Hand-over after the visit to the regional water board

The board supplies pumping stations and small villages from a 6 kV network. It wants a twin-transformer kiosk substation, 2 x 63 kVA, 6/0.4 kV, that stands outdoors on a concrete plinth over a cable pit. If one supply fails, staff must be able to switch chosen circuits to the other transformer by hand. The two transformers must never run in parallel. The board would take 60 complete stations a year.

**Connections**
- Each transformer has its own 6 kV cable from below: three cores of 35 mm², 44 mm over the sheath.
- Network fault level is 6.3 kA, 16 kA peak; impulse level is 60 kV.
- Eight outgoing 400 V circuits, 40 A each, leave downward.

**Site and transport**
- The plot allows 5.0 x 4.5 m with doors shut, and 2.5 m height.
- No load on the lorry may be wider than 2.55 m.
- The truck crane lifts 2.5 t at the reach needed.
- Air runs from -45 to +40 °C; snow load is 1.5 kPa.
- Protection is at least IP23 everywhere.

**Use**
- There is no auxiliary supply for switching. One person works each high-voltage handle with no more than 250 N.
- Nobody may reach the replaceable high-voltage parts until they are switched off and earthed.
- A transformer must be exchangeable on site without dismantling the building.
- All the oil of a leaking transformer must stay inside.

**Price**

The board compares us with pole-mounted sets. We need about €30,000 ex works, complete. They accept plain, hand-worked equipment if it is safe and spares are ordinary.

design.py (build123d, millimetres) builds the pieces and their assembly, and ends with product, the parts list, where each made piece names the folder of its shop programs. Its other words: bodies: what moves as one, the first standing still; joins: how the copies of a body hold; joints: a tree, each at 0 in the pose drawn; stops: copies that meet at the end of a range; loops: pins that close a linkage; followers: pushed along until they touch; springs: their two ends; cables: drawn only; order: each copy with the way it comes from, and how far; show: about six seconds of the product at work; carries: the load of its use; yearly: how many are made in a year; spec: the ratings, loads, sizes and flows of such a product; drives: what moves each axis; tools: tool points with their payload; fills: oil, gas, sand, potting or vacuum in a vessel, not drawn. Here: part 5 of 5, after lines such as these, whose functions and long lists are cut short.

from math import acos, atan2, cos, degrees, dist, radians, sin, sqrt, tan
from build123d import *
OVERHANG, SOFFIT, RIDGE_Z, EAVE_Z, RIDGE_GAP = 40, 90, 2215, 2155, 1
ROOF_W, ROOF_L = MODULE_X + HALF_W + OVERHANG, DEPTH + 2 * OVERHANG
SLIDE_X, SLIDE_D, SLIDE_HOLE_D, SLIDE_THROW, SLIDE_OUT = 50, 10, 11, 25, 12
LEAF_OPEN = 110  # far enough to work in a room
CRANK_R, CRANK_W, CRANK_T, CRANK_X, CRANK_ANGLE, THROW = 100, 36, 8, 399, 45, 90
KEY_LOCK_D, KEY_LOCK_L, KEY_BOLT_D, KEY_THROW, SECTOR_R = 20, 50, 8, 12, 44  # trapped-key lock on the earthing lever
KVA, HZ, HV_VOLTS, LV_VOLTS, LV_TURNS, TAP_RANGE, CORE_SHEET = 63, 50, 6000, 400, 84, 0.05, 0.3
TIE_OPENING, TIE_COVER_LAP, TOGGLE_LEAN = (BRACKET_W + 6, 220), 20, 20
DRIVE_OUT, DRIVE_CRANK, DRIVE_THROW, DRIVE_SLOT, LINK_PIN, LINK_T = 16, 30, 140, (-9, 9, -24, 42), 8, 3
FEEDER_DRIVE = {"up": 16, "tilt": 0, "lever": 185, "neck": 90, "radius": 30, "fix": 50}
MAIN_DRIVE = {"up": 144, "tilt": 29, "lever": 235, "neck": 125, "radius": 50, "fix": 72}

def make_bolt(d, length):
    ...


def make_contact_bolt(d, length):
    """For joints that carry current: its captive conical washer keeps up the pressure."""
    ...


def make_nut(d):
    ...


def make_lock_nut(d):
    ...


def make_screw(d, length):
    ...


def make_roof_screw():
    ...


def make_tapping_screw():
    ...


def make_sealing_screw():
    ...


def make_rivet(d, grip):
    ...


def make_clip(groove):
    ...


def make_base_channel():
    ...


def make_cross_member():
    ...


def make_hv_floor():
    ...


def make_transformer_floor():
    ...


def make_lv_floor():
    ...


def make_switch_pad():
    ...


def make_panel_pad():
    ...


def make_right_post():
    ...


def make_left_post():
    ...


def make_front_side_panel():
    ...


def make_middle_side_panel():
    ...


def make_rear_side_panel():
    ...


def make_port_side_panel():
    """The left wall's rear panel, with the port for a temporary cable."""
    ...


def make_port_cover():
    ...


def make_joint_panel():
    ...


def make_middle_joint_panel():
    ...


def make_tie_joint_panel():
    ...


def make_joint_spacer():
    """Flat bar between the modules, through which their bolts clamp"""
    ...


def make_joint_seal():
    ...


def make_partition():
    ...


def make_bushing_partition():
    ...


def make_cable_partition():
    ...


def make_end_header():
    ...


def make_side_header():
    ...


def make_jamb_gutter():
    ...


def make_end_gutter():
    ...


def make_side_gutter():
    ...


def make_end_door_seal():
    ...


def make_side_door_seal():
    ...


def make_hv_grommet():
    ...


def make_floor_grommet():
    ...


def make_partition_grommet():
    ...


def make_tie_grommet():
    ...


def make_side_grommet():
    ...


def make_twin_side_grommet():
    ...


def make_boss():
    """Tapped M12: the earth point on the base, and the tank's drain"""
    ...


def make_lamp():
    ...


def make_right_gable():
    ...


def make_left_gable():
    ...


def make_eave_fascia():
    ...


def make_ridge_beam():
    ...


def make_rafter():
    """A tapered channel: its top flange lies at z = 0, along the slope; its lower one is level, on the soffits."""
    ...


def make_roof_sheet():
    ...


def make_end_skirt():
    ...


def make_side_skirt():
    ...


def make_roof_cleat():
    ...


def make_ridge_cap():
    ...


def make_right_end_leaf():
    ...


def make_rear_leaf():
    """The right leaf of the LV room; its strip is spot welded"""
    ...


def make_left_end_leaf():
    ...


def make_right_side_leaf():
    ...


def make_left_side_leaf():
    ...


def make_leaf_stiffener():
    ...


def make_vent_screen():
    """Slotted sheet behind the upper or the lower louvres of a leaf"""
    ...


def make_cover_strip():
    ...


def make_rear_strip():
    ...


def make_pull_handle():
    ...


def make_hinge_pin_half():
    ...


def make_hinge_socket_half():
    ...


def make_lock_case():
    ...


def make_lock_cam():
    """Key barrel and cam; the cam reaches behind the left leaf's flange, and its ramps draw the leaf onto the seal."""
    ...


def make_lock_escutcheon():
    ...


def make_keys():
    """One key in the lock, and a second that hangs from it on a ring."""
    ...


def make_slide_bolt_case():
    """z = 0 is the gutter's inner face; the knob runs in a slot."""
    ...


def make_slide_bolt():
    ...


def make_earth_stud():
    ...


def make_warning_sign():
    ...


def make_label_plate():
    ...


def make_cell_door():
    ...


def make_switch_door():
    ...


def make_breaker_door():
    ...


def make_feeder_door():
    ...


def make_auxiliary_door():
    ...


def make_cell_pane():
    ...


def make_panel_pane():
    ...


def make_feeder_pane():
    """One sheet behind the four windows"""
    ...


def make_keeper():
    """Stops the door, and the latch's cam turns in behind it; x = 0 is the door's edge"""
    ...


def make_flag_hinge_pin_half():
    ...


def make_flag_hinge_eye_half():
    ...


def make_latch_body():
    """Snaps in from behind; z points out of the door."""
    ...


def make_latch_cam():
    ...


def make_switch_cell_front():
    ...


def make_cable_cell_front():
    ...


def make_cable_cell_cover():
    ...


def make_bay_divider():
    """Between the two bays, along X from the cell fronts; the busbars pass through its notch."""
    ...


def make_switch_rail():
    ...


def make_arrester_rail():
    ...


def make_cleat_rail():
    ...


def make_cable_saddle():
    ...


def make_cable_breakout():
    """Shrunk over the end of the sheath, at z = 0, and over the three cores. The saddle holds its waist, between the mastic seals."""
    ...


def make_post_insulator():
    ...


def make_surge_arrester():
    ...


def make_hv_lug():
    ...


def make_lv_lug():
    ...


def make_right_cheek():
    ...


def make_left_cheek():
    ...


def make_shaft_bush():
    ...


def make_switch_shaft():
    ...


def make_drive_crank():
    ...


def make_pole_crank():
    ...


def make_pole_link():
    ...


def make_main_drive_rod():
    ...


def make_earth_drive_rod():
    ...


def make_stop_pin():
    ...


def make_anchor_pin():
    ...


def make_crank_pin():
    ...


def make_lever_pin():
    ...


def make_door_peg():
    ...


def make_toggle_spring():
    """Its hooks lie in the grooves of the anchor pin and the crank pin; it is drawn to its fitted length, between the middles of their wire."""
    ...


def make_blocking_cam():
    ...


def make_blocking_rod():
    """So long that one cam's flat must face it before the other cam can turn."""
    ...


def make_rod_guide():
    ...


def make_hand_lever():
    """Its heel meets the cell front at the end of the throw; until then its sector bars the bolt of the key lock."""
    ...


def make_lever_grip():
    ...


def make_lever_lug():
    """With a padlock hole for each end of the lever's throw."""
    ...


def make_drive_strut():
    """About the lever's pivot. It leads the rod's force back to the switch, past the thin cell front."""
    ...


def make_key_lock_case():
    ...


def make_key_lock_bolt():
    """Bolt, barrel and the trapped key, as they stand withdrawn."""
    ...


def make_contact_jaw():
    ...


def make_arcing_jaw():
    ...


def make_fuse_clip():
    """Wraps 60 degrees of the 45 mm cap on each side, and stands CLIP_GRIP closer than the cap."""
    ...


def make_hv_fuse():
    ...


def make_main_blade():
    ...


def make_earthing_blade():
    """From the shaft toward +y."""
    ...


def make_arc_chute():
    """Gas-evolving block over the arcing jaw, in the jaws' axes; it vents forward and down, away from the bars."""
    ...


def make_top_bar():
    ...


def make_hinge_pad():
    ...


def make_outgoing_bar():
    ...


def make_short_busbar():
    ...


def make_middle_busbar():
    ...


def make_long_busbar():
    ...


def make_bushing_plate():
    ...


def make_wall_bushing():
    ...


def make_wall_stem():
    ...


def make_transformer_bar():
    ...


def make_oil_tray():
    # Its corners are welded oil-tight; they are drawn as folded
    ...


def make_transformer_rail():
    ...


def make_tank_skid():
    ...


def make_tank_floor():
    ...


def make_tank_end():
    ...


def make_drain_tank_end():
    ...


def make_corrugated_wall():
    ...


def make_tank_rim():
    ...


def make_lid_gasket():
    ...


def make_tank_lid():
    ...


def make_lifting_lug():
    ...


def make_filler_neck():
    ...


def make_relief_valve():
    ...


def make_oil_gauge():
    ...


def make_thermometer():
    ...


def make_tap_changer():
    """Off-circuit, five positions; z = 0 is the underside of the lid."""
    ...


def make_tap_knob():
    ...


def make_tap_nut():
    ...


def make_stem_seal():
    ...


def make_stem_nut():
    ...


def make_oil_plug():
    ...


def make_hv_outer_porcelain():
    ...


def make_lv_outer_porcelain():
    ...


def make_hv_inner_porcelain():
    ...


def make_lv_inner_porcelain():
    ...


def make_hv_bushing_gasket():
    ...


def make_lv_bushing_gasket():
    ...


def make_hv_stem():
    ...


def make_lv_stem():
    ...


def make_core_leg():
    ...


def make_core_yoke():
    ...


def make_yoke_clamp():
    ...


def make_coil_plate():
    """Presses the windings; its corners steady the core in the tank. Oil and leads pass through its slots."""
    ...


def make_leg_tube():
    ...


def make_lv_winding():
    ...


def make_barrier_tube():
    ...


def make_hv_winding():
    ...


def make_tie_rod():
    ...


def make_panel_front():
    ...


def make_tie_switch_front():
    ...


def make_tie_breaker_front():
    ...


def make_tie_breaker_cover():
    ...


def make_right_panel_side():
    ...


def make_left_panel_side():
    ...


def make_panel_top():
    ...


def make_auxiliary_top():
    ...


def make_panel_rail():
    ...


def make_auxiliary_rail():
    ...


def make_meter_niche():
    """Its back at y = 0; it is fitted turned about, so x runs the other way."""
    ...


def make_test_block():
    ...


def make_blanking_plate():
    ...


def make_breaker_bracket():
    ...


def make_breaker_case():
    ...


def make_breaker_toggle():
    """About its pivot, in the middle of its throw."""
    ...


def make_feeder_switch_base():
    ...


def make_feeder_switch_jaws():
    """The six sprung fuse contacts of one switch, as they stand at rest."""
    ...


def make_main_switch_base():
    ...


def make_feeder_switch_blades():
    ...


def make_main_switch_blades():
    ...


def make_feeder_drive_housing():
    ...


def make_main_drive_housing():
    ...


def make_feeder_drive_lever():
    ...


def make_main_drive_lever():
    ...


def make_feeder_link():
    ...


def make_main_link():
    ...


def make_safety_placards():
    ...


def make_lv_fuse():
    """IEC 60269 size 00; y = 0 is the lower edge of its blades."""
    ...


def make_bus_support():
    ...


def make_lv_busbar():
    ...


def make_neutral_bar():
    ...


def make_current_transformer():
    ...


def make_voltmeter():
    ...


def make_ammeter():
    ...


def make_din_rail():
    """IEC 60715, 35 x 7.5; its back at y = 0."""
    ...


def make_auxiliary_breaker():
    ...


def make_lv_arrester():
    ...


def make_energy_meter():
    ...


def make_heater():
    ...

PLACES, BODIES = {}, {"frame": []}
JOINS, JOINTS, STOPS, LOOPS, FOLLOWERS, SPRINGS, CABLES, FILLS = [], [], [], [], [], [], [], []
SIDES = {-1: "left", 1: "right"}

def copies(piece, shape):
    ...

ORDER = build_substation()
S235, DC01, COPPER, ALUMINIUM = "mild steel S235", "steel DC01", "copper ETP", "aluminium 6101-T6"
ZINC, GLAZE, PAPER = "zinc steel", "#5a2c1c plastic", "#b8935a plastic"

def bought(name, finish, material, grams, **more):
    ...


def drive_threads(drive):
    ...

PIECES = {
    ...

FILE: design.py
    "Feeder switch blades": bought("three-pole knife fuse-switch 400 V 100 A for size 00 fuses", "copper", "copper", 400),
    "Feeder switch jaws": bought("three-pole knife fuse-switch 400 V 100 A for size 00 fuses", "copper", "beryllium copper", 60, flexible=True),
    "Main switch base": bought("three-pole knife switch 400 V 250 A", "#c9c4b4 plastic", "BMC", 1700),
    "Main switch blades": bought("three-pole knife switch 400 V 250 A", "copper", "copper", 400),
    "Feeder drive housing": bought("front lever drive 185 with detents", "aluminium", "aluminium A380", 90, threads=drive_threads(FEEDER_DRIVE)),
    "Feeder drive lever": bought("front lever drive 185 with detents", "black plastic", S235, 150),
    "Main drive housing": bought("front lever drive 235 with detents", "#e4e0d4 paint", "aluminium A380", 190, threads=drive_threads(MAIN_DRIVE)),
    "Main drive lever": bought("front lever drive 235 with detents", "black plastic", S235, 210),
    "LV fuse": bought("NH00 fuse gG 500 V 40 A", "white plastic", "ceramic steatite", 150),
    "Breaker case": bought("moulded-case circuit breaker 3-pole 400 V 100 A 25 kA with auxiliary contact, shunt trip and trapped-key lock, in sets of three with two keys", "#3a3c3e plastic", "BMC", 1900),
    "Breaker toggle": bought("moulded-case circuit breaker 3-pole 400 V 100 A 25 kA with auxiliary contact, shunt trip and trapped-key lock, in sets of three with two keys", "black plastic", "PA6-GF30 V0", 15),
    "Current transformer": bought("current transformer 100/5 A with bar clamp", "black plastic", "PC V0", 300),
    "Test block": bought("metering test terminal block 400 V 10 A", "black plastic", "bakelite", 400),
    "Voltmeter": bought("panel voltmeter 72 x 72, 500 V", "black plastic", "PC V0", 200),
    "Ammeter": bought("panel ammeter 72 x 72, 100/5 A", "black plastic", "PC V0", 200),
    "DIN rail": bought("DIN rail 35 x 7.5, 500 long", ZINC, "galvanised steel DX51D", 180),
    "Auxiliary breaker": bought("miniature circuit breaker 1-pole and neutral 230 V C6", "white plastic", "PA6 V0", 110),
    "LV arrester": bought("surge protector 3-pole 275 V 20 kA", "#d8d8d4 plastic", "PA6 V0", 330),
    "Energy meter": bought("three-phase energy meter 400 V 5 A", "#d8d8d4 plastic", "PC V0", 450),
    "Heater": bought("PTC cabinet heater 230 V 100 W with thermostat and thermal fuse", "aluminium", "aluminium 6063-T6", 400),
    "Safety placards": bought("set of safety placards with cord", "#1a8fd0 plastic", "PS", 150),
}

HV_DRIVES = [f"{side} {kind}" for side in SIDES.values() for kind in ("main", "earthing")]
LEVER_FORCE, SNOW, TANK_BAR = 250, 0.0015, 0.3  # N; N/mm2; where the relief valve opens
ROOMS = [f"{side} {room}" for side in SIDES.values() for room in ("HV", "LV")]
JOINT_LEAVES = ("left HV right leaf", "right HV left leaf", "left LV left leaf", "right LV right leaf")  # back to back when both stand open


def open_rooms(rooms):
    moves = (({"lock": 90}, 0.2), ({"right leaf": LEAF_OPEN}, 0.6), ({"top bolt": SLIDE_THROW, "foot bolt": SLIDE_THROW}, 0.2), ({"left leaf": LEAF_OPEN}, 0.6))
    return [{"move": {f"{room} {joint}": 90 if f"{room} {joint}" in JOINT_LEAVES else value for room in rooms for joint, value in move.items()}, "seconds": seconds}
            for move, seconds in moves]


SHOW = [
    *open_rooms(ROOMS),
    {"move": {"left breaker": 2 * TOGGLE_LEAN}, "seconds": 0.2},
    {"move": {f"left {switch} lever": DRIVE_THROW for switch in ("incomer", "feeder 1", "feeder 2")}, "seconds": 0.6},
    {"move": {"tie breaker": -2 * TOGGLE_LEAN}, "seconds": 0.2},
    {"move": {"left main shaft": THROW}, "seconds": 0.7},
    {"move": {"left earthing shaft": THROW}, "seconds": 0.7},
    {"move": {"left key lock": KEY_THROW, "left cell door latch 1": 90, "left switch door latch 1": 90, "left switch door latch 2": 90}, "seconds": 0.3},
    {"move": {"left cell door": 90, "left switch door": 90}, "seconds": 0.7},
    *open_rooms(["left transformer"]),
    {"move": {"left tap changer": 30}, "seconds": 0.3},
]

if __name__ == "__main__":
    assembly = Compound(children=[
        *copies("Base channel", make_base_channel()),  # Base channel
        *copies("Cross member", make_cross_member()),  # Cross member
        *copies("HV floor", make_hv_floor()),  # HV floor
        *copies("Transformer floor", make_transformer_floor()),  # Transformer floor
        *copies("LV floor", make_lv_floor()),  # LV floor
        *copies("Switch pad", make_switch_pad()),  # Switch pad
        *copies("Panel pad", make_panel_pad()),  # Panel pad
        *copies("Right post", make_right_post()),  # Right post
        *copies("Left post", make_left_post()),  # Left post
        *copies("Front side panel", make_front_side_panel()),  # Front side panel
        *copies("Middle side panel", make_middle_side_panel()),  # Middle side panel
        *copies("Rear side panel", make_rear_side_panel()),  # Rear side panel
        *copies("Port side panel", make_port_side_panel()),  # Port side panel
        *copies("Port cover", make_port_cover()),  # Port cover
        *copies("Joint panel", make_joint_panel()),  # Joint panel
        *copies("Middle joint panel", make_middle_joint_panel()),  # Middle joint panel
        *copies("Tie joint panel", make_tie_joint_panel()),  # Tie joint panel
        *copies("Joint spacer", make_joint_spacer()),  # Joint spacer
        *copies("Partition", make_partition()),  # Partition
        *copies("Bushing partition", make_bushing_partition()),  # Bushing partition
        *copies("Cable partition", make_cable_partition()),  # Cable partition
        *copies("End header", make_end_header()),  # End header
        *copies("Side header", make_side_header()),  # Side header
        *copies("Jamb gutter", make_jamb_gutter()),  # Jamb gutter
        *copies("End gutter", make_end_gutter()),  # End gutter
        *copies("Side gutter", make_side_gutter()),  # Side gutter
        *copies("Boss", make_boss()),  # Boss
        *copies("Right gable", make_right_gable()),  # Right gable
        *copies("Left gable", make_left_gable()),  # Left gable
        *copies("Eave fascia", make_eave_fascia()),  # Eave fascia
        *copies("Ridge beam", make_ridge_beam()),  # Ridge beam
        *copies("Rafter", make_rafter()),  # Rafter
        *copies("Roof sheet", make_roof_sheet()),  # Roof sheet
        *copies("End skirt", make_end_skirt()),  # End skirt
        *copies("Side skirt", make_side_skirt()),  # Side skirt
        *copies("Roof cleat", make_roof_cleat()),  # Roof cleat
        *copies("Ridge cap", make_ridge_cap()),  # Ridge cap
        *copies("End door seal", make_end_door_seal()),  # End door seal
        *copies("Side door seal", make_side_door_seal()),  # Side door seal
        *copies("Joint seal", make_joint_seal()),  # Joint seal
        *copies("HV grommet", make_hv_grommet()),  # HV grommet
        *copies("Floor grommet", make_floor_grommet()),  # Floor grommet
        *copies("Partition grommet", make_partition_grommet()),  # Partition grommet
        *copies("Tie grommet", make_tie_grommet()),  # Tie grommet
        *copies("Side grommet", make_side_grommet()),  # Side grommet
        *copies("Twin side grommet", make_twin_side_grommet()),  # Twin side grommet
        *copies("Lamp", make_lamp()),  # Lamp
        *copies("Right end leaf", make_right_end_leaf()),  # Right end leaf
        *copies("Left end leaf", make_left_end_leaf()),  # Left end leaf
        *copies("Rear leaf", make_rear_leaf()),  # Rear leaf
        *copies("Right side leaf", make_right_side_leaf()),  # Right side leaf
        *copies("Left side leaf", make_left_side_leaf()),  # Left side leaf
        *copies("Leaf stiffener", make_leaf_stiffener()),  # Leaf stiffener
        *copies("Vent screen", make_vent_screen()),  # Vent screen
        *copies("Cover strip", make_cover_strip()),  # Cover strip
        *copies("Rear strip", make_rear_strip()),  # Rear strip
        *copies("Pull handle", make_pull_handle()),  # Pull handle
        *copies("Hinge pin half", make_hinge_pin_half()),  # Hinge pin half
        *copies("Hinge socket half", make_hinge_socket_half()),  # Hinge socket half
        *copies("Lock case", make_lock_case()),  # Lock case
        *copies("Lock cam", make_lock_cam()),  # Lock cam
        *copies("Lock escutcheon", make_lock_escutcheon()),  # Lock escutcheon
        *copies("Keys", make_keys()),  # Keys
        *copies("Slide bolt case", make_slide_bolt_case()),  # Slide bolt case
        *copies("Slide bolt", make_slide_bolt()),  # Slide bolt
        *copies("Earth stud", make_earth_stud()),  # Earth stud
        *copies("Warning sign", make_warning_sign()),  # Warning sign
        *copies("Label plate", make_label_plate()),  # Label plate

        *copies("Bolt M8x12", make_bolt(8, 12)),  # Bolt M8x12
        *copies("Bolt M8x20", make_bolt(8, 20)),  # Bolt M8x20
        *copies("Bolt M8x30", make_bolt(8, 30)),  # Bolt M8x30
        *copies("Bolt M10x20", make_bolt(10, 20)),  # Bolt M10x20
        *copies("Bolt M10x25", make_bolt(10, 25)),  # Bolt M10x25
        *copies("Bolt M12x16", make_bolt(12, 16)),  # Bolt M12x16
        *copies("Bolt M12x25", make_bolt(12, 25)),  # Bolt M12x25
        *copies("Bolt M12x130", make_bolt(12, 130)),  # Bolt M12x130
        *copies("Contact bolt M8x14", make_contact_bolt(8, 14)),  # Contact bolt M8x14
        *copies("Contact bolt M8x20", make_contact_bolt(8, 20)),  # Contact bolt M8x20
        *copies("Contact bolt M8x30", make_contact_bolt(8, 30)),  # Contact bolt M8x30
        *copies("Contact bolt M10x20", make_contact_bolt(10, 20)),  # Contact bolt M10x20
        *copies("Contact bolt M10x25", make_contact_bolt(10, 25)),  # Contact bolt M10x25
        *copies("Contact bolt M10x30", make_contact_bolt(10, 30)),  # Contact bolt M10x30
        *copies("Clip 6", make_clip(6)),  # Clip 6
        *copies("Clip 10", make_clip(10)),  # Clip 10
        *copies("Lock nut M8", make_lock_nut(8)),  # Lock nut M8
        *copies("Lock nut M12", make_lock_nut(12)),  # Lock nut M12
        *copies("Nut M10", make_nut(10)),  # Nut M10
        *copies("Nut M12", make_nut(12)),  # Nut M12
        *copies("Rivet 4x3", make_rivet(4, 3)),  # Rivet 4x3
        *copies("Rivet 4x4", make_rivet(4, 4)),  # Rivet 4x4
        *copies("Rivet 8x12.5", make_rivet(8, 12.5)),  # Rivet 8x12.5
        *copies("Screw M4x40", make_screw(4, 40)),  # Screw M4x40
        *copies("Screw M5x10", make_screw(5, 10)),  # Screw M5x10
        *copies("Screw M6x20", make_screw(6, 20)),  # Screw M6x20
        *copies("Roof screw", make_roof_screw()),  # Roof screw
        *copies("Tapping screw", make_tapping_screw()),  # Tapping screw
        *copies("Sealing screw", make_sealing_screw()),  # Sealing screw
        *copies("Cell door", make_cell_door()),  # Cell door
        *copies("Switch door", make_switch_door()),  # Switch door
        *copies("Breaker door", make_breaker_door()),  # Breaker door
        *copies("Feeder door", make_feeder_door()),  # Feeder door
        *copies("Auxiliary door", make_auxiliary_door()),  # Auxiliary door
        *copies("Keeper", make_keeper()),  # Keeper
        *copies("Cell pane", make_cell_pane()),  # Cell pane
        *copies("Panel pane", make_panel_pane()),  # Panel pane
        *copies("Feeder pane", make_feeder_pane()),  # Feeder pane
        *copies("Flag hinge pin half", make_flag_hinge_pin_half()),  # Flag hinge pin half
        *copies("Flag hinge eye half", make_flag_hinge_eye_half()),  # Flag hinge eye half
        *copies("Latch body", make_latch_body()),  # Latch body
        *copies("Latch cam", make_latch_cam()),  # Latch cam
        *copies("Switch cell front", make_switch_cell_front()),  # Switch cell front
        *copies("Cable cell front", make_cable_cell_front()),  # Cable cell front
        *copies("Cable cell cover", make_cable_cell_cover()),  # Cable cell cover
        *copies("Bay divider", make_bay_divider()),  # Bay divider
        *copies("Arrester rail", make_arrester_rail()),  # Arrester rail
        *copies("Cleat rail", make_cleat_rail()),  # Cleat rail
        *copies("Cable saddle", make_cable_saddle()),  # Cable saddle
        *copies("Right cheek", make_right_cheek()),  # Right cheek
        *copies("Left cheek", make_left_cheek()),  # Left cheek
        *copies("Switch rail", make_switch_rail()),  # Switch rail
        *copies("Shaft bush", make_shaft_bush()),  # Shaft bush
        *copies("Switch shaft", make_switch_shaft()),  # Switch shaft
        *copies("Pole crank", make_pole_crank()),  # Pole crank
        *copies("Drive crank", make_drive_crank()),  # Drive crank
        *copies("Crank pin", make_crank_pin()),  # Crank pin
        *copies("Stop pin", make_stop_pin()),  # Stop pin
        *copies("Anchor pin", make_anchor_pin()),  # Anchor pin
        *copies("Toggle spring", make_toggle_spring()),  # Toggle spring
        *copies("Blocking cam", make_blocking_cam()),  # Blocking cam
        *copies("Blocking rod", make_blocking_rod()),  # Blocking rod
        *copies("Rod guide", make_rod_guide()),  # Rod guide
        *copies("Hand lever", make_hand_lever()),  # Hand lever
        *copies("Door peg", make_door_peg()),  # Door peg
        *copies("Lever lug", make_lever_lug()),  # Lever lug
        *copies("Drive strut", make_drive_strut()),  # Drive strut
        *copies("Lever pin", make_lever_pin()),  # Lever pin
        *copies("Main drive rod", make_main_drive_rod()),  # Main drive rod
        *copies("Earth drive rod", make_earth_drive_rod()),  # Earth drive rod
        *copies("Pole link", make_pole_link()),  # Pole link
        *copies("Main blade", make_main_blade()),  # Main blade
        *copies("Earthing blade", make_earthing_blade()),  # Earthing blade
        *copies("Contact jaw", make_contact_jaw()),  # Contact jaw
        *copies("Arcing jaw", make_arcing_jaw()),  # Arcing jaw
        *copies("Fuse clip", make_fuse_clip()),  # Fuse clip
        *copies("Arc chute", make_arc_chute()),  # Arc chute
        *copies("Hinge pad", make_hinge_pad()),  # Hinge pad
        *copies("Top bar", make_top_bar()),  # Top bar
        *copies("Outgoing bar", make_outgoing_bar()),  # Outgoing bar
        *copies("Short busbar", make_short_busbar()),  # Short busbar
        *copies("Middle busbar", make_middle_busbar()),  # Middle busbar
        *copies("Long busbar", make_long_busbar()),  # Long busbar
        *copies("Transformer bar", make_transformer_bar()),  # Transformer bar
        *copies("Bushing plate", make_bushing_plate()),  # Bushing plate
        *copies("Wall bushing", make_wall_bushing()),  # Wall bushing
        *copies("Wall stem", make_wall_stem()),  # Wall stem
        *copies("Lever grip", make_lever_grip()),  # Lever grip
        *copies("Key lock case", make_key_lock_case()),  # Key lock case
        *copies("Key lock bolt", make_key_lock_bolt()),  # Key lock bolt
        *copies("Post insulator", make_post_insulator()),  # Post insulator
        *copies("Surge arrester", make_surge_arrester()),  # Surge arrester
        *copies("HV fuse", make_hv_fuse()),  # HV fuse
        *copies("Cable breakout", make_cable_breakout()),  # Cable breakout
        *copies("HV lug", make_hv_lug()),  # HV lug
        *copies("Oil tray", make_oil_tray()),  # Oil tray
        *copies("Transformer rail", make_transformer_rail()),  # Transformer rail
        *copies("Tank skid", make_tank_skid()),  # Tank skid
        *copies("Tank floor", make_tank_floor()),  # Tank floor
        *copies("Tank end", make_tank_end()),  # Tank end
        *copies("Drain tank end", make_drain_tank_end()),  # Drain tank end
        *copies("Corrugated wall", make_corrugated_wall()),  # Corrugated wall
        *copies("Tank rim", make_tank_rim()),  # Tank rim
        *copies("Lid gasket", make_lid_gasket()),  # Lid gasket
        *copies("Tank lid", make_tank_lid()),  # Tank lid
        *copies("Lifting lug", make_lifting_lug()),  # Lifting lug
        *copies("Filler neck", make_filler_neck()),  # Filler neck
        *copies("HV outer porcelain", make_hv_outer_porcelain()),  # HV outer porcelain
        *copies("HV inner porcelain", make_hv_inner_porcelain()),  # HV inner porcelain
        *copies("HV bushing gasket", make_hv_bushing_gasket()),  # HV bushing gasket
        *copies("HV stem", make_hv_stem()),  # HV stem
        *copies("LV outer porcelain", make_lv_outer_porcelain()),  # LV outer porcelain
        *copies("LV inner porcelain", make_lv_inner_porcelain()),  # LV inner porcelain
        *copies("LV bushing gasket", make_lv_bushing_gasket()),  # LV bushing gasket
        *copies("LV stem", make_lv_stem()),  # LV stem
        *copies("Core leg", make_core_leg()),  # Core leg
        *copies("Core yoke", make_core_yoke()),  # Core yoke
        *copies("Yoke clamp", make_yoke_clamp()),  # Yoke clamp
        *copies("Coil plate", make_coil_plate()),  # Coil plate
        *copies("Leg tube", make_leg_tube()),  # Leg tube
        *copies("Barrier tube", make_barrier_tube()),  # Barrier tube
        *copies("LV winding", make_lv_winding()),  # LV winding
        *copies("HV winding", make_hv_winding()),  # HV winding
        *copies("Stem seal", make_stem_seal()),  # Stem seal
        *copies("Stem nut", make_stem_nut()),  # Stem nut
        *copies("Oil plug", make_oil_plug()),  # Oil plug
        *copies("Tie rod", make_tie_rod()),  # Tie rod
        *copies("Tap changer", make_tap_changer()),  # Tap changer
        *copies("Tap knob", make_tap_knob()),  # Tap knob
        *copies("Tap nut", make_tap_nut()),  # Tap nut
        *copies("Relief valve", make_relief_valve()),  # Relief valve
        *copies("Oil gauge", make_oil_gauge()),  # Oil gauge
        *copies("Thermometer", make_thermometer()),  # Thermometer
        *copies("LV lug", make_lv_lug()),  # LV lug
        *copies("Panel front", make_panel_front()),  # Panel front
        *copies("Tie switch front", make_tie_switch_front()),  # Tie switch front
        *copies("Tie breaker front", make_tie_breaker_front()),  # Tie breaker front
        *copies("Tie breaker cover", make_tie_breaker_cover()),  # Tie breaker cover
        *copies("Right panel side", make_right_panel_side()),  # Right panel side
        *copies("Left panel side", make_left_panel_side()),  # Left panel side
        *copies("Panel top", make_panel_top()),  # Panel top
        *copies("Auxiliary top", make_auxiliary_top()),  # Auxiliary top
        *copies("Panel rail", make_panel_rail()),  # Panel rail
        *copies("Auxiliary rail", make_auxiliary_rail()),  # Auxiliary rail
        *copies("Meter niche", make_meter_niche()),  # Meter niche
        *copies("Blanking plate", make_blanking_plate()),  # Blanking plate
        *copies("Breaker bracket", make_breaker_bracket()),  # Breaker bracket
        *copies("Feeder link", make_feeder_link()),  # Feeder link
        *copies("Main link", make_main_link()),  # Main link
        *copies("Bus support", make_bus_support()),  # Bus support
        *copies("LV busbar", make_lv_busbar()),  # LV busbar
        *copies("Neutral bar", make_neutral_bar()),  # Neutral bar
        *copies("Feeder switch base", make_feeder_switch_base()),  # Feeder switch base
        *copies("Feeder switch blades", make_feeder_switch_blades()),  # Feeder switch blades
        *copies("Feeder switch jaws", make_feeder_switch_jaws()),  # Feeder switch jaws
        *copies("Main switch base", make_main_switch_base()),  # Main switch base
        *copies("Main switch blades", make_main_switch_blades()),  # Main switch blades
        *copies("Feeder drive housing", make_feeder_drive_housing()),  # Feeder drive housing
        *copies("Feeder drive lever", make_feeder_drive_lever()),  # Feeder drive lever
        *copies("Main drive housing", make_main_drive_housing()),  # Main drive housing
        *copies("Main drive lever", make_main_drive_lever()),  # Main drive lever
        *copies("LV fuse", make_lv_fuse()),  # LV fuse
        *copies("Breaker case", make_breaker_case()),  # Breaker case
        *copies("Breaker toggle", make_breaker_toggle()),  # Breaker toggle
        *copies("Current transformer", make_current_transformer()),  # Current transformer
        *copies("Test block", make_test_block()),  # Test block
        *copies("Voltmeter", make_voltmeter()),  # Voltmeter
        *copies("Ammeter", make_ammeter()),  # Ammeter
        *copies("DIN rail", make_din_rail()),  # DIN rail
        *copies("Auxiliary breaker", make_auxiliary_breaker()),  # Auxiliary breaker
        *copies("LV arrester", make_lv_arrester()),  # LV arrester
        *copies("Energy meter", make_energy_meter()),  # Energy meter
        *copies("Heater", make_heater()),  # Heater
        *copies("Safety placards", make_safety_placards()),  # Safety placards
    ])

product = {
    "name": "Twin-transformer kiosk substation 2 x 63 kVA, 6/0.4 kV",
    "yearly": 60,
    "pieces": {name: piece if "bought" in piece else {"folder": name.lower().replace(" ", "_"), **piece} for name, piece in PIECES.items()},
    "bodies": BODIES,
    "joins": JOINS,
    "joints": JOINTS,
    "stops": STOPS,
    "loops": LOOPS,
    "followers": FOLLOWERS,
    "springs": SPRINGS,
    "drives": [],  # all is worked by hand
    # Supplies and loads of each module:
    # 6 kV, 6.1 A, from the network: cable 3 x 35 mm2 through the floor to the arresters; bars 40 x 8 to the
    #   load-break switch, the fuses, the wall bushings and the transformer.
    # 400 V, 91 A, from the transformer: 4 x 35 mm2 to the incomer switch and the neutral bar; 35 mm2 on to the
    #   breaker and the busbars; 16 mm2 to four fuse-switches, and from them and the neutral bar out through the floor.
    # Bus tie, 91 A: 4 x 35 mm2 through the joint wall, from the left knife switch to the right breaker.
    # Metering, 400 V and 5 A: busbars and current transformers to the test block, the energy meter and the two instruments.
    # 230 V, 6 A, from busbar A and the neutral by the miniature breaker: two lamps of 5 W, a heater of 100 W.
    # Interlock, 230 V, from the right miniature breaker: two-core leads through both incomers' contacts to the tie's shunt trip.
    # Earth: the welded housing, with leads to the leaves, the cable's screen, the earthing shaft, the tank, the star point,
    #   the neutral bar, the surge protector and the heater.
    "cables": CABLES,
    "fills": FILLS,
    "carries": [{"on": [f"Roof sheet-{k + 1}" for k in range(len(PLACES["Roof sheet"]))], "newtons": round(SNOW * 2 * ROOF_W * ROOF_L, -3)}],
    "order": ORDER,
    "show": SHOW,
    "spec": {
        "size": [2 * ROOF_W, ROOF_L, RIDGE_Z],
        "grams": 4300000,
        "volts": HV_VOLTS, "hz": HZ, "ka": 6.3, "bil_kv": 60, "watts_lost": 3400, "cooling": "ONAN",
        "amps": 91,  # of each transformer at 400 V; it draws 6.1 A at 6 kV
        "ip": "IP23",  # of the louvred rooms; the others are sealed all round
        "hot": {"Heater-1": 80, "Heater-2": 80},
        "swap": {"pull": [0, -1, 0], "grip": "HV fuse-1", "release": "earthing switch and cell door", "live": False, "tools": False},
        "mates": [["HV fuse-1", "HV fuse 292"], ["Fuse clip-1", "HV clips 292", list(PLACES["HV fuse"][0].position), [0, 0, 1]], ["LV fuse-1", "NH00 fuse"],
                  ["DIN rail-1", "DIN rail"], ["Auxiliary breaker-1", "DIN foot"], ["LV outer porcelain-1", "bushing 1/250"], ["Tank lid-1", "tank hole 1/250"],
                  ["LV lug-1", "lug M12"], ["LV stem-1", "stud M12"], ["HV lug-1", "lug M10"], ["Voltmeter-1", "meter 72"], ["Tie switch front-1", "cutout 72"]],
        "work": [{"drive": f"{name} lever", "by": "arm", "out": f"{name} shaft", "travel": THROW} for name in HV_DRIVES],
        "loads": [*({"joint": f"{name} lever", "newtons": LEVER_FORCE} for name in HV_DRIVES), *({"in": fill["in"], "bar": TANK_BAR} for fill in FILLS)],
    },
}
